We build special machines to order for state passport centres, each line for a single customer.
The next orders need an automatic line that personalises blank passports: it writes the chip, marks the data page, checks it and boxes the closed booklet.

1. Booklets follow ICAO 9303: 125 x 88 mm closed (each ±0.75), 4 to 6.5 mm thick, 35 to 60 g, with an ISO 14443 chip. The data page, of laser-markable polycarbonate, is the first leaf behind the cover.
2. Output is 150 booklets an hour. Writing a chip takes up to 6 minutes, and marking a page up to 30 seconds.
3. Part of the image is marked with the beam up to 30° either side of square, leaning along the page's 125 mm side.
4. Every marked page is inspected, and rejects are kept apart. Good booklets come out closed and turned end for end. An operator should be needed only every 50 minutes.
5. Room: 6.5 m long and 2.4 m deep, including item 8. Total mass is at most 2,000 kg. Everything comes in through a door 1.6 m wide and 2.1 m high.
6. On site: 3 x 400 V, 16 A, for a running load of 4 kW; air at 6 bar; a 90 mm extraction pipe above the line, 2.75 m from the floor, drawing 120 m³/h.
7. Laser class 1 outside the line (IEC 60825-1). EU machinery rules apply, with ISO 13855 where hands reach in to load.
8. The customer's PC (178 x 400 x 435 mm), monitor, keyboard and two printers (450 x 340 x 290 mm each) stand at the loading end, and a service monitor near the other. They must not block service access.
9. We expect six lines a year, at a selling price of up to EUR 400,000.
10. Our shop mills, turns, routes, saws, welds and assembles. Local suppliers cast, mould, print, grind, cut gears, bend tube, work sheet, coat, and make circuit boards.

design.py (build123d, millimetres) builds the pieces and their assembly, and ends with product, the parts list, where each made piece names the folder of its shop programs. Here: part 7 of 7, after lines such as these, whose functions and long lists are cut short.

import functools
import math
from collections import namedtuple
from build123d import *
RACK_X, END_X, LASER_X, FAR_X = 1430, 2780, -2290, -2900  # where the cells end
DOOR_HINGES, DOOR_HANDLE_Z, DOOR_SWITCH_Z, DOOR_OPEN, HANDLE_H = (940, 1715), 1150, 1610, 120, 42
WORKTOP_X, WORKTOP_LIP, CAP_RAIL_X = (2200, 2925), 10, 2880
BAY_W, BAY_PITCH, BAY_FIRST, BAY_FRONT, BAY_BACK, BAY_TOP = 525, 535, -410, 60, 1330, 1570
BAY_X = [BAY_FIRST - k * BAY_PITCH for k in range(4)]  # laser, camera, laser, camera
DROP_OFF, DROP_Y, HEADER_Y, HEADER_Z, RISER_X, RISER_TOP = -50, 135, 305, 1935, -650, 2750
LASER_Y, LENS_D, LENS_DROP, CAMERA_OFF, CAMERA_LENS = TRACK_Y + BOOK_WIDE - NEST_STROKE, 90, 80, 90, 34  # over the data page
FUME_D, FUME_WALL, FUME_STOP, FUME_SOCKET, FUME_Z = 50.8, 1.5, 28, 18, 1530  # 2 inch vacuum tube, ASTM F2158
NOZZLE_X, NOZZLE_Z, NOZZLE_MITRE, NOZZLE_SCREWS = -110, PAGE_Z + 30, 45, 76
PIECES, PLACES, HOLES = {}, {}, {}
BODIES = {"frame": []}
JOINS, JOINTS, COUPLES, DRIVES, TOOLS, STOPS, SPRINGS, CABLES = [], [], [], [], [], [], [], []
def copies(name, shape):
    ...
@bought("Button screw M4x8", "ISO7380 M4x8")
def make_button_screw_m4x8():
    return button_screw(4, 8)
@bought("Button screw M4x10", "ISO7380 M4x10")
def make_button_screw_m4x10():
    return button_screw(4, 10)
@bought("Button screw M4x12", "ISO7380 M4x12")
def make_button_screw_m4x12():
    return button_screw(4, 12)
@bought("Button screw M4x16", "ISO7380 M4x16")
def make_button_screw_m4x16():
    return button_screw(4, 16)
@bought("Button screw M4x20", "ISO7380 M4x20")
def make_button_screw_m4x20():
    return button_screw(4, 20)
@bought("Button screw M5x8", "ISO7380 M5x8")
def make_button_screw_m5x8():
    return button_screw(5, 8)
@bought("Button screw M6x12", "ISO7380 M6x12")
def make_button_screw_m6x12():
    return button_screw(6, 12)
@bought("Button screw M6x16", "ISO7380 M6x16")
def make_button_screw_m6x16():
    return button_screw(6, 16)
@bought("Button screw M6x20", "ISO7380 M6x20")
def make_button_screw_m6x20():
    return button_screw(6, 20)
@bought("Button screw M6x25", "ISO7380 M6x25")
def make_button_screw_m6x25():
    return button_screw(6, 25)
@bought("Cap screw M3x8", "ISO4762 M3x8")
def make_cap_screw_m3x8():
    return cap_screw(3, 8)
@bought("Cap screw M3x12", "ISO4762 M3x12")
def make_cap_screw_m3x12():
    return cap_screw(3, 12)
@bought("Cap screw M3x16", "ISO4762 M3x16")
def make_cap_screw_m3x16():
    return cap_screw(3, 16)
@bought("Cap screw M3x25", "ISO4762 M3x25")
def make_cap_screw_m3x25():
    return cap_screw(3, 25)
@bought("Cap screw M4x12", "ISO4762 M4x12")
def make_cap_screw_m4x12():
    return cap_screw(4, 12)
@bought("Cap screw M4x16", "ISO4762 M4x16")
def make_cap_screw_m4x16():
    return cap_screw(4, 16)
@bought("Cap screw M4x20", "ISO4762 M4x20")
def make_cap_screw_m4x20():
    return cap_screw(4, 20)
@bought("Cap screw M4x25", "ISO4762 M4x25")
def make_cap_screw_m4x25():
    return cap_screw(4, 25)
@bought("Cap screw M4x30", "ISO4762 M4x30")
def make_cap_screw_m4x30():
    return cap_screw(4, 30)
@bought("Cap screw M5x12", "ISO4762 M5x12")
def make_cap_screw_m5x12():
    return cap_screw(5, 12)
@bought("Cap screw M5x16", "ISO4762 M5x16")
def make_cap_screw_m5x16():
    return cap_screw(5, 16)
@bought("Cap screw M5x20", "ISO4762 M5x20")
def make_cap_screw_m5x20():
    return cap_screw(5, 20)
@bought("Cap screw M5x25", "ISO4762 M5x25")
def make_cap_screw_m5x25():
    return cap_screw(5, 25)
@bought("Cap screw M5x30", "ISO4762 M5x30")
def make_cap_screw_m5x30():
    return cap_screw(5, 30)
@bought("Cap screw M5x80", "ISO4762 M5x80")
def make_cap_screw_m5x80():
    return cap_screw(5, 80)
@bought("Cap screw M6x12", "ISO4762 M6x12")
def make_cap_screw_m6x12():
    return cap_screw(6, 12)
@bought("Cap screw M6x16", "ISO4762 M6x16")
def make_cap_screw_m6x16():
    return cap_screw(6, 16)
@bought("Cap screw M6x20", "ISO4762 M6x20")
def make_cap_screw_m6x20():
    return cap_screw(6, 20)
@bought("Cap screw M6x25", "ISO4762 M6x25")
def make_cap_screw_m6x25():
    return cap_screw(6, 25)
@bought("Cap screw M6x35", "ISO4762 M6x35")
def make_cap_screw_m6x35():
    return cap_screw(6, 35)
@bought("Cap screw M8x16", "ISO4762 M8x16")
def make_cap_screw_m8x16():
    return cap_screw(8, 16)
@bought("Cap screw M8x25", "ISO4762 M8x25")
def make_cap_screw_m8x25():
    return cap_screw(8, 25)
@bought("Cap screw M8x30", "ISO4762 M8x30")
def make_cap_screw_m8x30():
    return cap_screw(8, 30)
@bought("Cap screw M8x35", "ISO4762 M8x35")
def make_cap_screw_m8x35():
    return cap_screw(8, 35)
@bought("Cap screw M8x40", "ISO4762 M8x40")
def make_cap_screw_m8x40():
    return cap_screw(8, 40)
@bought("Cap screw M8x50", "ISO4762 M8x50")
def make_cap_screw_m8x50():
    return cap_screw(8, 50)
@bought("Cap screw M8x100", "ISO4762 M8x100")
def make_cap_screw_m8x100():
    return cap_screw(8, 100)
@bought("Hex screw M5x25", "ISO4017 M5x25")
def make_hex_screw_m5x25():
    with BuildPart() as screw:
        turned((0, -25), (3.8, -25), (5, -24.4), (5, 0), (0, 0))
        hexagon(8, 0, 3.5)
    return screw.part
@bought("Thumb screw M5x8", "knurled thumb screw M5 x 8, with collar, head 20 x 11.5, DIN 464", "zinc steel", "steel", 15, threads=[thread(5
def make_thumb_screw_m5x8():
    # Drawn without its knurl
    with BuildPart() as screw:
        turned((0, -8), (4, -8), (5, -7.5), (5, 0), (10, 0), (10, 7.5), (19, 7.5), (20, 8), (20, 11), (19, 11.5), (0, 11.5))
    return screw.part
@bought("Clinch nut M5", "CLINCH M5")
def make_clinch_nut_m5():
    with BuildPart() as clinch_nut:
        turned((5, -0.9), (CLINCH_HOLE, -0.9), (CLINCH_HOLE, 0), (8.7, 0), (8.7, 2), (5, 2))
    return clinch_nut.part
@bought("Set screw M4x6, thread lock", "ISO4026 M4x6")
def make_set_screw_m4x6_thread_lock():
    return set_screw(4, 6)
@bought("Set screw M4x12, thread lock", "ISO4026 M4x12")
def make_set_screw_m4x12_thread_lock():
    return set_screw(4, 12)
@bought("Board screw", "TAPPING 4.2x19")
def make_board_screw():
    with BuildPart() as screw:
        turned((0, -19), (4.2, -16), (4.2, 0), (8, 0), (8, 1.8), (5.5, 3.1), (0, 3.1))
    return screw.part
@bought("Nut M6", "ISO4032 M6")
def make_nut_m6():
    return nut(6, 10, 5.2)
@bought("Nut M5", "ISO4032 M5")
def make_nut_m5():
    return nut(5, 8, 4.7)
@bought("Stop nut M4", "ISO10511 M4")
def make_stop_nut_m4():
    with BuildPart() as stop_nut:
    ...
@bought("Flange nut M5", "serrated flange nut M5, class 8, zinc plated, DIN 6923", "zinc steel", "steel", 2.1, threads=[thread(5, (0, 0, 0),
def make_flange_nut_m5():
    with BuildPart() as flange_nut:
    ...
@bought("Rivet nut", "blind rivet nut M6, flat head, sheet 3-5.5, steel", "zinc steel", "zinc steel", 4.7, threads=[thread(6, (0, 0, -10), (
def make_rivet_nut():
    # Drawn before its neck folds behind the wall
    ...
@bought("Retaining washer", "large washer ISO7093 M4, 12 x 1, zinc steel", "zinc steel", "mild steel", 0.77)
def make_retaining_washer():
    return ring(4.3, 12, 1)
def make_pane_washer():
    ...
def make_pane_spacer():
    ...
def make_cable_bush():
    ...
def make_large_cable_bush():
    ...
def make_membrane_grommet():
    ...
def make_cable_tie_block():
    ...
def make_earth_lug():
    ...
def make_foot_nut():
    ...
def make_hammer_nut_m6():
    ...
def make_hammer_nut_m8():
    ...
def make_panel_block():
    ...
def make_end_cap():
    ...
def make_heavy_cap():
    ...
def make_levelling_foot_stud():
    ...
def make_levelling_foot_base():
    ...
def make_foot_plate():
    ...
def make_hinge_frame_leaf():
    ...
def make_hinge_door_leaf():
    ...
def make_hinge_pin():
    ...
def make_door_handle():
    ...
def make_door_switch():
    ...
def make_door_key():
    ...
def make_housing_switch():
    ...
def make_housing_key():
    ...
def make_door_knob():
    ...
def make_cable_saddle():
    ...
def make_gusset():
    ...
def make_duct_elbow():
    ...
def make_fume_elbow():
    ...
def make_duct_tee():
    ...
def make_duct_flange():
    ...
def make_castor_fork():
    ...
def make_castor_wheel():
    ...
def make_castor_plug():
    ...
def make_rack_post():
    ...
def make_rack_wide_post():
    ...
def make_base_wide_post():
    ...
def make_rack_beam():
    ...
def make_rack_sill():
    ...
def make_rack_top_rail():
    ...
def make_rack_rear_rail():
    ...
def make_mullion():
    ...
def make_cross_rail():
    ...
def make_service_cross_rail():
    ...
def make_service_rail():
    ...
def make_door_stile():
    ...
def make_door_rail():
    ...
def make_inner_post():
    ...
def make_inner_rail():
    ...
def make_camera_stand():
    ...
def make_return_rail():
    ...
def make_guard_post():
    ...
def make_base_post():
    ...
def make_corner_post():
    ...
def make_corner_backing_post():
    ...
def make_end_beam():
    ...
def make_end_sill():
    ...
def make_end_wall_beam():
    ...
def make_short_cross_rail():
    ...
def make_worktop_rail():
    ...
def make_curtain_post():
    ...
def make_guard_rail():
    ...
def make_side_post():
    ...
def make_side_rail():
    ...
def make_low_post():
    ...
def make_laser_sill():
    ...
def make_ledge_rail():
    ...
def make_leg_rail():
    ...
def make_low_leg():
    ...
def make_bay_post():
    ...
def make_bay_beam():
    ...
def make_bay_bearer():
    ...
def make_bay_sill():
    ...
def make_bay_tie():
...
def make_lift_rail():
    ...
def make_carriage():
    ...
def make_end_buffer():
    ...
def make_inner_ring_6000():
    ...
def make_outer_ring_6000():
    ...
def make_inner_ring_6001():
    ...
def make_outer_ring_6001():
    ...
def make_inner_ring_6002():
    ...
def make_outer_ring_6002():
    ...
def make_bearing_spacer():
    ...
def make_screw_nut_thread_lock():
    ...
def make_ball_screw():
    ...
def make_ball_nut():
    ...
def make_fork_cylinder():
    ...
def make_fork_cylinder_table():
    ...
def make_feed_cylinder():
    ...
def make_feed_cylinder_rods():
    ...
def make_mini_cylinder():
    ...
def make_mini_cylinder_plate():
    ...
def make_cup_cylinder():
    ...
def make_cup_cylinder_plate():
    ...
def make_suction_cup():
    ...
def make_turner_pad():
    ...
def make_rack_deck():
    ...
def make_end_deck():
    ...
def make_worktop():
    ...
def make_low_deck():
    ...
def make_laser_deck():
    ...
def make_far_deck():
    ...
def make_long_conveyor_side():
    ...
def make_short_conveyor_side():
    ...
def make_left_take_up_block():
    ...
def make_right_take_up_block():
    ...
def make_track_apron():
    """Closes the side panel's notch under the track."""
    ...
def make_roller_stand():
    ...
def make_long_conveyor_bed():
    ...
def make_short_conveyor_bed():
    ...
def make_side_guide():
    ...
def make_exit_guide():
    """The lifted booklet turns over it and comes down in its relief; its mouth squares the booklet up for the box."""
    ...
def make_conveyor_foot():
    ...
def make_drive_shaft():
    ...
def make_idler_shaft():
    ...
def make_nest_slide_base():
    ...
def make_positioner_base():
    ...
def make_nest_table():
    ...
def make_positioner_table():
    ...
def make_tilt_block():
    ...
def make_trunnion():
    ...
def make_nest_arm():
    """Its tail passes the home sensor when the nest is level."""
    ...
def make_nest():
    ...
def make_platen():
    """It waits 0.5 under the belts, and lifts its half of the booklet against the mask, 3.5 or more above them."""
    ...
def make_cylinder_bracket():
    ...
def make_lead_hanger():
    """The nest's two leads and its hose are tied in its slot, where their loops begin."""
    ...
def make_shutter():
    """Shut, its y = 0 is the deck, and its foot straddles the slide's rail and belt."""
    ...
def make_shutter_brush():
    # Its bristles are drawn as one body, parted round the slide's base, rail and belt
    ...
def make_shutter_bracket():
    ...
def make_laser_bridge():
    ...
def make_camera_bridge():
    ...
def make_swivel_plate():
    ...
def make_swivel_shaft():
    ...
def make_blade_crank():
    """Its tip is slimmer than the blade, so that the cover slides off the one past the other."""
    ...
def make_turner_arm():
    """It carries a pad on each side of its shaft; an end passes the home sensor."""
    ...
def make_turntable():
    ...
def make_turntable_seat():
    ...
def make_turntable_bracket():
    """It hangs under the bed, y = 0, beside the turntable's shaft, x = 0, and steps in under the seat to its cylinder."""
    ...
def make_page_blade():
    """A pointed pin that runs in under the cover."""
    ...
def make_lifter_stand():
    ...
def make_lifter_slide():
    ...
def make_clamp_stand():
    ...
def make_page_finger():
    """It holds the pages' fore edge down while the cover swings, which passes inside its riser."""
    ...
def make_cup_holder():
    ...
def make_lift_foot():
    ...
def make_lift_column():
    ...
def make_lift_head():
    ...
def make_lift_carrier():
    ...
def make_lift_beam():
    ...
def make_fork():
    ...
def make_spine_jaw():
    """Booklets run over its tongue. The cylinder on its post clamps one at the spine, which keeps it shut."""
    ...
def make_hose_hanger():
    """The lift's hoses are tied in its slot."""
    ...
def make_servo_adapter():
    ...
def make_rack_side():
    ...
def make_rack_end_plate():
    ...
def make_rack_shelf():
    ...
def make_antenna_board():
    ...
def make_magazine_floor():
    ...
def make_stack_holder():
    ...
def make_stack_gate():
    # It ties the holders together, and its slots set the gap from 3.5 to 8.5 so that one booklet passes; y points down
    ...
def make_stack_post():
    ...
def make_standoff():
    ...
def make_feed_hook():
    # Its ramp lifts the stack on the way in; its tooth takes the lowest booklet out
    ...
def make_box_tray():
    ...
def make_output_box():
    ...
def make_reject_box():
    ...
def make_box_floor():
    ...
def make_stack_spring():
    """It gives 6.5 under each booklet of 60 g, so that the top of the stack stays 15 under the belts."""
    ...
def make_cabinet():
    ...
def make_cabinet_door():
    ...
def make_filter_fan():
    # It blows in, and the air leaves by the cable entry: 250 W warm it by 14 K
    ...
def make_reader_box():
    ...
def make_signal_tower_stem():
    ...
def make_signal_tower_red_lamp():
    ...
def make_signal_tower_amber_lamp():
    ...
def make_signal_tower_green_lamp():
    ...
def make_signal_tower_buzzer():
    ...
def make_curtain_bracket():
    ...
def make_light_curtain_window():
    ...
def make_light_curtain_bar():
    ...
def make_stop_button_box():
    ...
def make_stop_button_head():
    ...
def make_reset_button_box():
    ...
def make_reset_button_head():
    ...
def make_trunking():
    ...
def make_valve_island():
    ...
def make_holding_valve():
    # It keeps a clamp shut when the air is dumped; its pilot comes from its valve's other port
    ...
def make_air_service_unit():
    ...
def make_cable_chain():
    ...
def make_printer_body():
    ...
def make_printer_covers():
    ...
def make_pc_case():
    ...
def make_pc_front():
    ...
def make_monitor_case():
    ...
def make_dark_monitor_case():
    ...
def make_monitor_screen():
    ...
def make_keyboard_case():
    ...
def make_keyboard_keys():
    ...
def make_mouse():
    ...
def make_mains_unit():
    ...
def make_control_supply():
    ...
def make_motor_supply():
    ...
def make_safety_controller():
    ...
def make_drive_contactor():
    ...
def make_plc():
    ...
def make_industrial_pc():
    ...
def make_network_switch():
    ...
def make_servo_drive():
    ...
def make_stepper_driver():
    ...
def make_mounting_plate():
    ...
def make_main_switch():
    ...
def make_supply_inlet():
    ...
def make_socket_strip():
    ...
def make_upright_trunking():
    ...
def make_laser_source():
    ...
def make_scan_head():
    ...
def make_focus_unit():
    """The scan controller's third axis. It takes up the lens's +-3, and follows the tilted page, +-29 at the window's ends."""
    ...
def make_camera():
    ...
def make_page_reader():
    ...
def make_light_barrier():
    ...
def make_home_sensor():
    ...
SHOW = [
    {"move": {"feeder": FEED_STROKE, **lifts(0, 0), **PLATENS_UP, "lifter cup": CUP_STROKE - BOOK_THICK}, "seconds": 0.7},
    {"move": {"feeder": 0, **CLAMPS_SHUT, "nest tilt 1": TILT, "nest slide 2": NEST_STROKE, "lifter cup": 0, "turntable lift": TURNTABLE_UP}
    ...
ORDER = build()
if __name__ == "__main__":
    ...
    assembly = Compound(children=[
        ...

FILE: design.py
        *copies("Pane washer", make_pane_washer()),  # Pane washer
        *copies("Pane spacer", make_pane_spacer()),  # Pane spacer
        *copies("Cable bush", make_cable_bush()),  # Cable bush
        *copies("Large cable bush", make_large_cable_bush()),  # Large cable bush
        *copies("Membrane grommet", make_membrane_grommet()),  # Membrane grommet
        *copies("Cable tie block", make_cable_tie_block()),  # Cable tie block
        *copies("Earth lug", make_earth_lug()),  # Earth lug
        *copies("Foot nut", make_foot_nut()),  # Foot nut
        *copies("Hammer nut M6", make_hammer_nut_m6()),  # Hammer nut M6
        *copies("Hammer nut M8", make_hammer_nut_m8()),  # Hammer nut M8
        *copies("Panel block", make_panel_block()),  # Panel block
        *copies("End cap", make_end_cap()),  # End cap
        *copies("Heavy cap", make_heavy_cap()),  # Heavy cap
        *copies("Levelling foot stud", make_levelling_foot_stud()),  # Levelling foot stud
        *copies("Levelling foot base", make_levelling_foot_base()),  # Levelling foot base
        *copies("Foot plate", make_foot_plate()),  # Foot plate
        *copies("Hinge frame leaf", make_hinge_frame_leaf()),  # Hinge frame leaf
        *copies("Hinge door leaf", make_hinge_door_leaf()),  # Hinge door leaf
        *copies("Hinge pin", make_hinge_pin()),  # Hinge pin
        *copies("Door handle", make_door_handle()),  # Door handle
        *copies("Door switch", make_door_switch()),  # Door switch
        *copies("Door key", make_door_key()),  # Door key
        *copies("Housing switch", make_housing_switch()),  # Housing switch
        *copies("Housing key", make_housing_key()),  # Housing key
        *copies("Door knob", make_door_knob()),  # Door knob
        *copies("Cable saddle", make_cable_saddle()),  # Cable saddle
        *copies("Gusset", make_gusset()),  # Gusset
        *copies("Duct elbow", make_duct_elbow()),  # Duct elbow
        *copies("Fume elbow", make_fume_elbow()),  # Fume elbow
        *copies("Duct tee", make_duct_tee()),  # Duct tee
        *copies("Duct flange", make_duct_flange()),  # Duct flange
        *copies("Castor fork", make_castor_fork()),  # Castor fork
        *copies("Castor wheel", make_castor_wheel()),  # Castor wheel
        *copies("Castor plug", make_castor_plug()),  # Castor plug
        *copies("Rack post", make_rack_post()),  # Rack post
        *copies("Rack wide post", make_rack_wide_post()),  # Rack wide post
        *copies("Base wide post", make_base_wide_post()),  # Base wide post
        *copies("Rack beam", make_rack_beam()),  # Rack beam
        *copies("Rack sill", make_rack_sill()),  # Rack sill
        *copies("Rack top rail", make_rack_top_rail()),  # Rack top rail
        *copies("Rack rear rail", make_rack_rear_rail()),  # Rack rear rail
        *copies("Mullion", make_mullion()),  # Mullion
        *copies("Cross rail", make_cross_rail()),  # Cross rail
        *copies("Service cross rail", make_service_cross_rail()),  # Service cross rail
        *copies("Service rail", make_service_rail()),  # Service rail
        *copies("Door stile", make_door_stile()),  # Door stile
        *copies("Door rail", make_door_rail()),  # Door rail
        *copies("Inner post", make_inner_post()),  # Inner post
        *copies("Inner rail", make_inner_rail()),  # Inner rail
        *copies("Camera stand", make_camera_stand()),  # Camera stand
        *copies("Return rail", make_return_rail()),  # Return rail
        *copies("Guard post", make_guard_post()),  # Guard post
        *copies("Base post", make_base_post()),  # Base post
        *copies("Corner post", make_corner_post()),  # Corner post
        *copies("Corner backing post", make_corner_backing_post()),  # Corner backing post
        *copies("End beam", make_end_beam()),  # End beam
        *copies("End sill", make_end_sill()),  # End sill
        *copies("End wall beam", make_end_wall_beam()),  # End wall beam
        *copies("Short cross rail", make_short_cross_rail()),  # Short cross rail
        *copies("Worktop rail", make_worktop_rail()),  # Worktop rail
        *copies("Curtain post", make_curtain_post()),  # Curtain post
        *copies("Guard rail", make_guard_rail()),  # Guard rail
        *copies("Side post", make_side_post()),  # Side post
        *copies("Side rail", make_side_rail()),  # Side rail
        *copies("Low post", make_low_post()),  # Low post
        *copies("Laser sill", make_laser_sill()),  # Laser sill
        *copies("Ledge rail", make_ledge_rail()),  # Ledge rail
        *copies("Leg rail", make_leg_rail()),  # Leg rail
        *copies("Low leg", make_low_leg()),  # Low leg
        *copies("Bay post", make_bay_post()),  # Bay post
        *copies("Bay beam", make_bay_beam()),  # Bay beam
        *copies("Bay bearer", make_bay_bearer()),  # Bay bearer
        *copies("Bay sill", make_bay_sill()),  # Bay sill
        *copies("Bay tie", make_bay_tie()),  # Bay tie
        *copies("Duct post", make_duct_post()),  # Duct post
        *copies("Duct arm", make_duct_arm()),  # Duct arm
        *copies("Duct tie", make_duct_tie()),  # Duct tie
        *copies("Far post", make_far_post()),  # Far post
        *copies("Far sill", make_far_sill()),  # Far sill
        *copies("Far rail", make_far_rail()),  # Far rail
        *copies("Output door stile", make_output_door_stile()),  # Output door stile
        *copies("Output door rail", make_output_door_rail()),  # Output door rail
        *copies("Filler post", make_filler_post()),  # Filler post
        *copies("Cabinet post", make_cabinet_post()),  # Cabinet post
        *copies("Swivel post", make_swivel_post()),  # Swivel post
        *copies("Turner post", make_turner_post()),  # Turner post
        *copies("Lift post", make_lift_post()),  # Lift post
        *copies("Rack lower pane", make_rack_lower_pane()),  # Rack lower pane
        *copies("Door pane", make_door_pane()),  # Door pane
        *copies("Narrow pane", make_narrow_pane()),  # Narrow pane
        *copies("Rack rear pane", make_rack_rear_pane()),  # Rack rear pane
        *copies("Return pane", make_return_pane()),  # Return pane
        *copies("Guard pane", make_guard_pane()),  # Guard pane
        *copies("Curtain wing", make_curtain_wing()),  # Curtain wing
        *copies("Rack roof", make_rack_roof()),  # Rack roof
        *copies("End wall pane", make_end_wall_pane()),  # End wall pane
        *copies("Laser base pane", make_laser_base_pane()),  # Laser base pane
        *copies("Bay window", make_bay_window()),  # Bay window
        *copies("Filler pane", make_filler_pane()),  # Filler pane
        *copies("Far lower pane", make_far_lower_pane()),  # Far lower pane
        *copies("Far upper pane", make_far_upper_pane()),  # Far upper pane
        *copies("Far end lower pane", make_far_end_lower_pane()),  # Far end lower pane
        *copies("Output door pane", make_output_door_pane()),  # Output door pane
        *copies("Return panel", make_return_panel()),  # Return panel
        *copies("End panel", make_end_panel()),  # End panel
        *copies("Bay side panel", make_bay_side_panel()),  # Bay side panel
        *copies("Bay back panel", make_bay_back_panel()),  # Bay back panel
        *copies("Step panel", make_step_panel()),  # Step panel
        *copies("Laser window", make_laser_window()),  # Laser window
        *copies("Bay header", make_bay_header()),  # Bay header
        *copies("Tie plate", make_tie_plate()),  # Tie plate
        *copies("Post sole", make_post_sole()),  # Post sole
        *copies("Laser lid", make_laser_lid()),  # Laser lid
        *copies("Camera lid", make_camera_lid()),  # Camera lid
        *copies("Cover rail", make_cover_rail()),  # Cover rail
        *copies("Camera rail", make_camera_rail()),  # Camera rail
        *copies("Page mask", make_page_mask()),  # Page mask
        *copies("Laser door", make_laser_door()),  # Laser door
        *copies("Shroud side", make_shroud_side()),  # Shroud side
        *copies("Shroud front", make_shroud_front()),  # Shroud front
        *copies("Shroud rear", make_shroud_rear()),  # Shroud rear
        *copies("Shroud hatch", make_shroud_hatch()),  # Shroud hatch
        *copies("Dark louvre", make_dark_louvre()),  # Dark louvre
        *copies("Shroud seal", make_shroud_seal()),  # Shroud seal
        *copies("Rear guard pane", make_rear_guard_pane()),  # Rear guard pane
        *copies("Cabinet pane", make_cabinet_pane()),  # Cabinet pane
        *copies("Gable pane", make_gable_pane()),  # Gable pane
        *copies("Guard sill", make_guard_sill()),  # Guard sill
        *copies("Source hood", make_source_hood()),  # Source hood
        *copies("Magazine guard", make_magazine_guard()),  # Magazine guard
        *copies("Trolley shelf", make_trolley_shelf()),  # Trolley shelf
        *copies("Cable trough", make_cable_trough()),  # Cable trough
        *copies("PC guard", make_pc_guard()),  # PC guard
        *copies("Duct drop", make_duct_drop()),  # Duct drop
        *copies("Duct nipple", make_duct_nipple()),  # Duct nipple
        *copies("Duct header", make_duct_header()),  # Duct header
        *copies("Duct link", make_duct_link()),  # Duct link
        *copies("Duct riser", make_duct_riser()),  # Duct riser
        *copies("Fume pipe", make_fume_pipe()),  # Fume pipe
        *copies("Fume nozzle", make_fume_nozzle()),  # Fume nozzle
        *copies("Nozzle flange", make_nozzle_flange()),  # Nozzle flange
        *copies("Fume collector", make_fume_collector()),  # Fume collector
        *copies("Trolley leg", make_trolley_leg()),  # Trolley leg
        *copies("Trolley rung", make_trolley_rung()),  # Trolley rung
        *copies("Trolley top rung", make_trolley_top_rung()),  # Trolley top rung
        *copies("Trolley cleat", make_trolley_cleat()),  # Trolley cleat
        *copies("Trolley apron", make_trolley_apron()),  # Trolley apron
        *copies("Trolley top", make_trolley_top()),  # Trolley top
        *copies("Stepper case", make_stepper_case()),  # Stepper case
        *copies("Stepper rotor", make_stepper_rotor()),  # Stepper rotor
        *copies("Geared stepper case", make_geared_stepper_case()),  # Geared stepper case
        *copies("Geared stepper output", make_geared_stepper_output()),  # Geared stepper output
        *copies("Tilt motor case", make_tilt_motor_case()),  # Tilt motor case
        *copies("Tilt motor output", make_tilt_motor_output()),  # Tilt motor output
        *copies("Servo case", make_servo_case()),  # Servo case
        *copies("Servo rotor", make_servo_rotor()),  # Servo rotor
        *copies("Coupling", make_coupling()),  # Coupling
        *copies("Track pulley", make_track_pulley()),  # Track pulley
        *copies("Motor pulley", make_motor_pulley()),  # Motor pulley
        *copies("Shaft pulley", make_shaft_pulley()),  # Shaft pulley
        *copies("Swivel pinion", make_swivel_pinion()),  # Swivel pinion
        *copies("Swivel wheel", make_swivel_wheel()),  # Swivel wheel
        *copies("Idler stud", make_idler_stud()),  # Idler stud
        *copies("Idler wheel", make_idler_wheel()),  # Idler wheel
        *copies("Roller stud", make_roller_stud()),  # Roller stud
        *copies("Foam roller", make_foam_roller()),  # Foam roller
        *copies("Long track belt", make_long_track_belt()),  # Long track belt
        *copies("Short track belt", make_short_track_belt()),  # Short track belt
        *copies("Conveyor drive belt", make_conveyor_drive_belt()),  # Conveyor drive belt
        *copies("Nest belt", make_nest_belt()),  # Nest belt
        *copies("Positioner belt", make_positioner_belt()),  # Positioner belt
        *copies("Swivel belt", make_swivel_belt()),  # Swivel belt
        *copies("Belt clamp", make_belt_clamp()),  # Belt clamp
        *copies("Nest rail", make_nest_rail()),  # Nest rail
        *copies("Positioner rail", make_positioner_rail()),  # Positioner rail
        *copies("Lift rail", make_lift_rail()),  # Lift rail
        *copies("Carriage", make_carriage()),  # Carriage
        *copies("End buffer", make_end_buffer()),  # End buffer
        *copies("Inner ring 6000", make_inner_ring_6000()),  # Inner ring 6000
        *copies("Outer ring 6000", make_outer_ring_6000()),  # Outer ring 6000
        *copies("Inner ring 6001", make_inner_ring_6001()),  # Inner ring 6001
        *copies("Outer ring 6001", make_outer_ring_6001()),  # Outer ring 6001
        *copies("Inner ring 6002", make_inner_ring_6002()),  # Inner ring 6002
        *copies("Outer ring 6002", make_outer_ring_6002()),  # Outer ring 6002
        *copies("Bearing spacer", make_bearing_spacer()),  # Bearing spacer
        *copies("Screw nut, thread lock", make_screw_nut_thread_lock()),  # Screw nut, thread lock
        *copies("Ball screw", make_ball_screw()),  # Ball screw
        *copies("Ball nut", make_ball_nut()),  # Ball nut
        *copies("Fork cylinder", make_fork_cylinder()),  # Fork cylinder
        *copies("Fork cylinder table", make_fork_cylinder_table()),  # Fork cylinder table
        *copies("Feed cylinder", make_feed_cylinder()),  # Feed cylinder
        *copies("Feed cylinder rods", make_feed_cylinder_rods()),  # Feed cylinder rods
        *copies("Mini cylinder", make_mini_cylinder()),  # Mini cylinder
        *copies("Mini cylinder plate", make_mini_cylinder_plate()),  # Mini cylinder plate
        *copies("Cup cylinder", make_cup_cylinder()),  # Cup cylinder
        *copies("Cup cylinder plate", make_cup_cylinder_plate()),  # Cup cylinder plate
        *copies("Suction cup", make_suction_cup()),  # Suction cup
        *copies("Turner pad", make_turner_pad()),  # Turner pad
        *copies("Rack deck", make_rack_deck()),  # Rack deck
        *copies("End deck", make_end_deck()),  # End deck
        *copies("Worktop", make_worktop()),  # Worktop
        *copies("Low deck", make_low_deck()),  # Low deck
        *copies("Laser deck", make_laser_deck()),  # Laser deck
        *copies("Far deck", make_far_deck()),  # Far deck
        *copies("Long conveyor side", make_long_conveyor_side()),  # Long conveyor side
        *copies("Short conveyor side", make_short_conveyor_side()),  # Short conveyor side
        *copies("Left take-up block", make_left_take_up_block()),  # Left take-up block
        *copies("Right take-up block", make_right_take_up_block()),  # Right take-up block
        *copies("Track apron", make_track_apron()),  # Track apron
        *copies("Roller stand", make_roller_stand()),  # Roller stand
        *copies("Long conveyor bed", make_long_conveyor_bed()),  # Long conveyor bed
        *copies("Short conveyor bed", make_short_conveyor_bed()),  # Short conveyor bed
        *copies("Side guide", make_side_guide()),  # Side guide
        *copies("Exit guide", make_exit_guide()),  # Exit guide
        *copies("Conveyor foot", make_conveyor_foot()),  # Conveyor foot
        *copies("Drive shaft", make_drive_shaft()),  # Drive shaft
        *copies("Idler shaft", make_idler_shaft()),  # Idler shaft
        *copies("Nest slide base", make_nest_slide_base()),  # Nest slide base
        *copies("Positioner base", make_positioner_base()),  # Positioner base
        *copies("Nest table", make_nest_table()),  # Nest table
        *copies("Positioner table", make_positioner_table()),  # Positioner table
        *copies("Tilt block", make_tilt_block()),  # Tilt block
        *copies("Trunnion", make_trunnion()),  # Trunnion
        *copies("Nest arm", make_nest_arm()),  # Nest arm
        *copies("Nest", make_nest()),  # Nest
        *copies("Platen", make_platen()),  # Platen
        *copies("Cylinder bracket", make_cylinder_bracket()),  # Cylinder bracket
        *copies("Lead hanger", make_lead_hanger()),  # Lead hanger
        *copies("Shutter", make_shutter()),  # Shutter
        *copies("Shutter brush", make_shutter_brush()),  # Shutter brush
        *copies("Shutter bracket", make_shutter_bracket()),  # Shutter bracket
        *copies("Laser bridge", make_laser_bridge()),  # Laser bridge
        *copies("Camera bridge", make_camera_bridge()),  # Camera bridge
        *copies("Swivel plate", make_swivel_plate()),  # Swivel plate
        *copies("Swivel shaft", make_swivel_shaft()),  # Swivel shaft
        *copies("Blade crank", make_blade_crank()),  # Blade crank
        *copies("Turner arm", make_turner_arm()),  # Turner arm
        *copies("Turntable", make_turntable()),  # Turntable
        *copies("Turntable seat", make_turntable_seat()),  # Turntable seat
        *copies("Turntable bracket", make_turntable_bracket()),  # Turntable bracket
        *copies("Page blade", make_page_blade()),  # Page blade
        *copies("Lifter stand", make_lifter_stand()),  # Lifter stand
        *copies("Lifter slide", make_lifter_slide()),  # Lifter slide
        *copies("Clamp stand", make_clamp_stand()),  # Clamp stand
        *copies("Page finger", make_page_finger()),  # Page finger
        *copies("Cup holder", make_cup_holder()),  # Cup holder
        *copies("Lift foot", make_lift_foot()),  # Lift foot
        *copies("Lift column", make_lift_column()),  # Lift column
        *copies("Lift head", make_lift_head()),  # Lift head
        *copies("Lift carrier", make_lift_carrier()),  # Lift carrier
        *copies("Lift beam", make_lift_beam()),  # Lift beam
        *copies("Fork", make_fork()),  # Fork
        *copies("Spine jaw", make_spine_jaw()),  # Spine jaw
        *copies("Hose hanger", make_hose_hanger()),  # Hose hanger
        *copies("Servo adapter", make_servo_adapter()),  # Servo adapter
        *copies("Rack side", make_rack_side()),  # Rack side
        *copies("Rack end plate", make_rack_end_plate()),  # Rack end plate
        *copies("Rack shelf", make_rack_shelf()),  # Rack shelf
        *copies("Antenna board", make_antenna_board()),  # Antenna board
        *copies("Magazine floor", make_magazine_floor()),  # Magazine floor
        *copies("Stack holder", make_stack_holder()),  # Stack holder
        *copies("Stack gate", make_stack_gate()),  # Stack gate
        *copies("Stack post", make_stack_post()),  # Stack post
        *copies("Standoff", make_standoff()),  # Standoff
        *copies("Feed hook", make_feed_hook()),  # Feed hook
        *copies("Box tray", make_box_tray()),  # Box tray
        *copies("Output box", make_output_box()),  # Output box
        *copies("Reject box", make_reject_box()),  # Reject box
        *copies("Box floor", make_box_floor()),  # Box floor
        *copies("Stack spring", make_stack_spring()),  # Stack spring
        *copies("Cabinet", make_cabinet()),  # Cabinet
        *copies("Cabinet door", make_cabinet_door()),  # Cabinet door
        *copies("Filter fan", make_filter_fan()),  # Filter fan
        *copies("Reader box", make_reader_box()),  # Reader box
        *copies("Signal tower stem", make_signal_tower_stem()),  # Signal tower stem
        *copies("Signal tower red lamp", make_signal_tower_red_lamp()),  # Signal tower red lamp
        *copies("Signal tower amber lamp", make_signal_tower_amber_lamp()),  # Signal tower amber lamp
        *copies("Signal tower green lamp", make_signal_tower_green_lamp()),  # Signal tower green lamp
        *copies("Signal tower buzzer", make_signal_tower_buzzer()),  # Signal tower buzzer
        *copies("Curtain bracket", make_curtain_bracket()),  # Curtain bracket
        *copies("Light curtain window", make_light_curtain_window()),  # Light curtain window
        *copies("Light curtain bar", make_light_curtain_bar()),  # Light curtain bar
        *copies("Stop button box", make_stop_button_box()),  # Stop button box
        *copies("Stop button head", make_stop_button_head()),  # Stop button head
        *copies("Reset button box", make_reset_button_box()),  # Reset button box
        *copies("Reset button head", make_reset_button_head()),  # Reset button head
        *copies("Trunking", make_trunking()),  # Trunking
        *copies("Valve island", make_valve_island()),  # Valve island
        *copies("Holding valve", make_holding_valve()),  # Holding valve
        *copies("Air service unit", make_air_service_unit()),  # Air service unit
        *copies("Cable chain", make_cable_chain()),  # Cable chain
        *copies("Printer body", make_printer_body()),  # Printer body
        *copies("Printer covers", make_printer_covers()),  # Printer covers
        *copies("PC case", make_pc_case()),  # PC case
        *copies("PC front", make_pc_front()),  # PC front
        *copies("Monitor case", make_monitor_case()),  # Monitor case
        *copies("Dark monitor case", make_dark_monitor_case()),  # Dark monitor case
        *copies("Monitor screen", make_monitor_screen()),  # Monitor screen
        *copies("Keyboard case", make_keyboard_case()),  # Keyboard case
        *copies("Keyboard keys", make_keyboard_keys()),  # Keyboard keys
        *copies("Mouse", make_mouse()),  # Mouse
        *copies("Mains unit", make_mains_unit()),  # Mains unit
        *copies("Control supply", make_control_supply()),  # Control supply
        *copies("Motor supply", make_motor_supply()),  # Motor supply
        *copies("Safety controller", make_safety_controller()),  # Safety controller
        *copies("Drive contactor", make_drive_contactor()),  # Drive contactor
        *copies("PLC", make_plc()),  # PLC
        *copies("Industrial PC", make_industrial_pc()),  # Industrial PC
        *copies("Network switch", make_network_switch()),  # Network switch
        *copies("Servo drive", make_servo_drive()),  # Servo drive
        *copies("Stepper driver", make_stepper_driver()),  # Stepper driver
        *copies("Mounting plate", make_mounting_plate()),  # Mounting plate
        *copies("Main switch", make_main_switch()),  # Main switch
        *copies("Supply inlet", make_supply_inlet()),  # Supply inlet
        *copies("Socket strip", make_socket_strip()),  # Socket strip
        *copies("Upright trunking", make_upright_trunking()),  # Upright trunking
        *copies("Laser source", make_laser_source()),  # Laser source
        *copies("Scan head", make_scan_head()),  # Scan head
        *copies("Focus unit", make_focus_unit()),  # Focus unit
        *copies("Camera", make_camera()),  # Camera
        *copies("Page reader", make_page_reader()),  # Page reader
        *copies("Light barrier", make_light_barrier()),  # Light barrier
        *copies("Home sensor", make_home_sensor()),  # Home sensor
    ])
    product = {
        "name": "Passport personalisation line",
        "yearly": 6,
        "pieces": PIECES,
        "bodies": BODIES,
        "joins": JOINS,
        "joints": JOINTS,
        "stops": STOPS,
        "springs": SPRINGS,
        "couples": COUPLES,
        "drives": DRIVES,
        "tools": TOOLS,
        # Supply: 3 x 400 V 16 A at the inlet, through the main switch, filter and breakers, with a 30 mA RCD for the sockets.
        # Earth has a wire of its own to the mounting plate, the cabinet, its door, and a lug on each of the four cells.
        # 230 V, always on: the two laser sources (2 A each), the near trolley's socket strip (10 A), the far trolley's monitor, and the control supply.
        # 24 V 20 A, from the control supply: PLC, industrial PC and network switch (2.5 A each), safety controller, cabinet fan, readers with their fan and the signal tower (one lead), sensors and valves.
        # Through two contactors in series: two servo drives (230 V, 8.5 A peak), and the motor supply, 48 V 20 A, for four stepper drivers.
        # Each of the 13 steppers has an axis of a driver (4.5 A) and one lead for windings and encoder, and for the brake on the two positioners.
        # Each lift servo has one lead for motor and brake, and one for its encoder, both to its drive.
        # PLC inputs, a lead each: 9 home sensors, 10 light barriers, 5 pairs of reed switches, 3 pressure switches.
        # PLC fieldbus: the six drives and 3 valve islands.
        # Ethernet, a lead each to the switch: 4 cameras and the page reader (powered over it), 2 scan controllers, the readers, the PLC and both PCs.
        # The industrial PC takes jobs from the trolley's PC, sends the portraits to the lasers, judges the images and drives the far monitor.
        # Each scan controller has a lead to its head's mirrors and one to its focus unit.
        # Safety inputs, two channels each: 3 stop buttons, 4 door switches, the light curtain; and the reset button, from which the magazine is in view.
        # Each laser housing has two more, at its shutter and its hatch: that laser's interlock closes only while both are shut.
        # Safety outputs, a lead each: both contactors, safe torque off and the brakes' supply at all six drives, the lasers' interlocks,
        # the 3 dump valves, and the 3 islands' load supply. A trip thus stops every motor, sets the four brakes and vents every cylinder
        # but the spine clamps and platens, whose holding valves keep the booklets gripped. Plant air, 6 bar, comes in through the rear end panel.
        # The magazine stands 57 ms after the curtain is broken (curtain 8, controller 12, brake 15, 22 to stop from 200 mm/s):
        # ISO 13855 asks 114 mm, and it runs 125 from the curtain.
        # The PLC stops a booklet at each station by counting steps from a light barrier. It moves the magazine only with the hook out,
        # a lift only with its fork in or out, and a nest only level, with its shutter open and its platens up, so that the booklet clears the belts.
        # Every screw in a moving body goes in with medium thread lock.
        "cables": CABLES,
        "order": ORDER,
        "show": SHOW,
        "carries": [{"on": ["Worktop-1"], "newtons": 500}, {"on": ["Trolley top-1"], "newtons": 400}],
        "spec": {
            "size": [WORKTOP_X[1] - FAR_X + HANDLE_H, None, RISER_TOP],
            "grams": 1530000,  # an estimate: 1,400 kg for the line, and 130 for the two trolleys with their loads
            "volts": 400,
            "watts": 4000,
            "flows": [{"of": "air", "bar": 0.02, "in": mouth, "out": [RISER_X, HEADER_Y, RISER_TOP - 20], "bore": clear} for x in BAY_X[::2]  # laser fumes
                      for mouth, clear in (([x + NOZZLE_X, LASER_Y, NOZZLE_Z + FUME_D], 45), ([x + DROP_OFF, DROP_Y, BAY_TOP + 20], 80))],
        },
    }
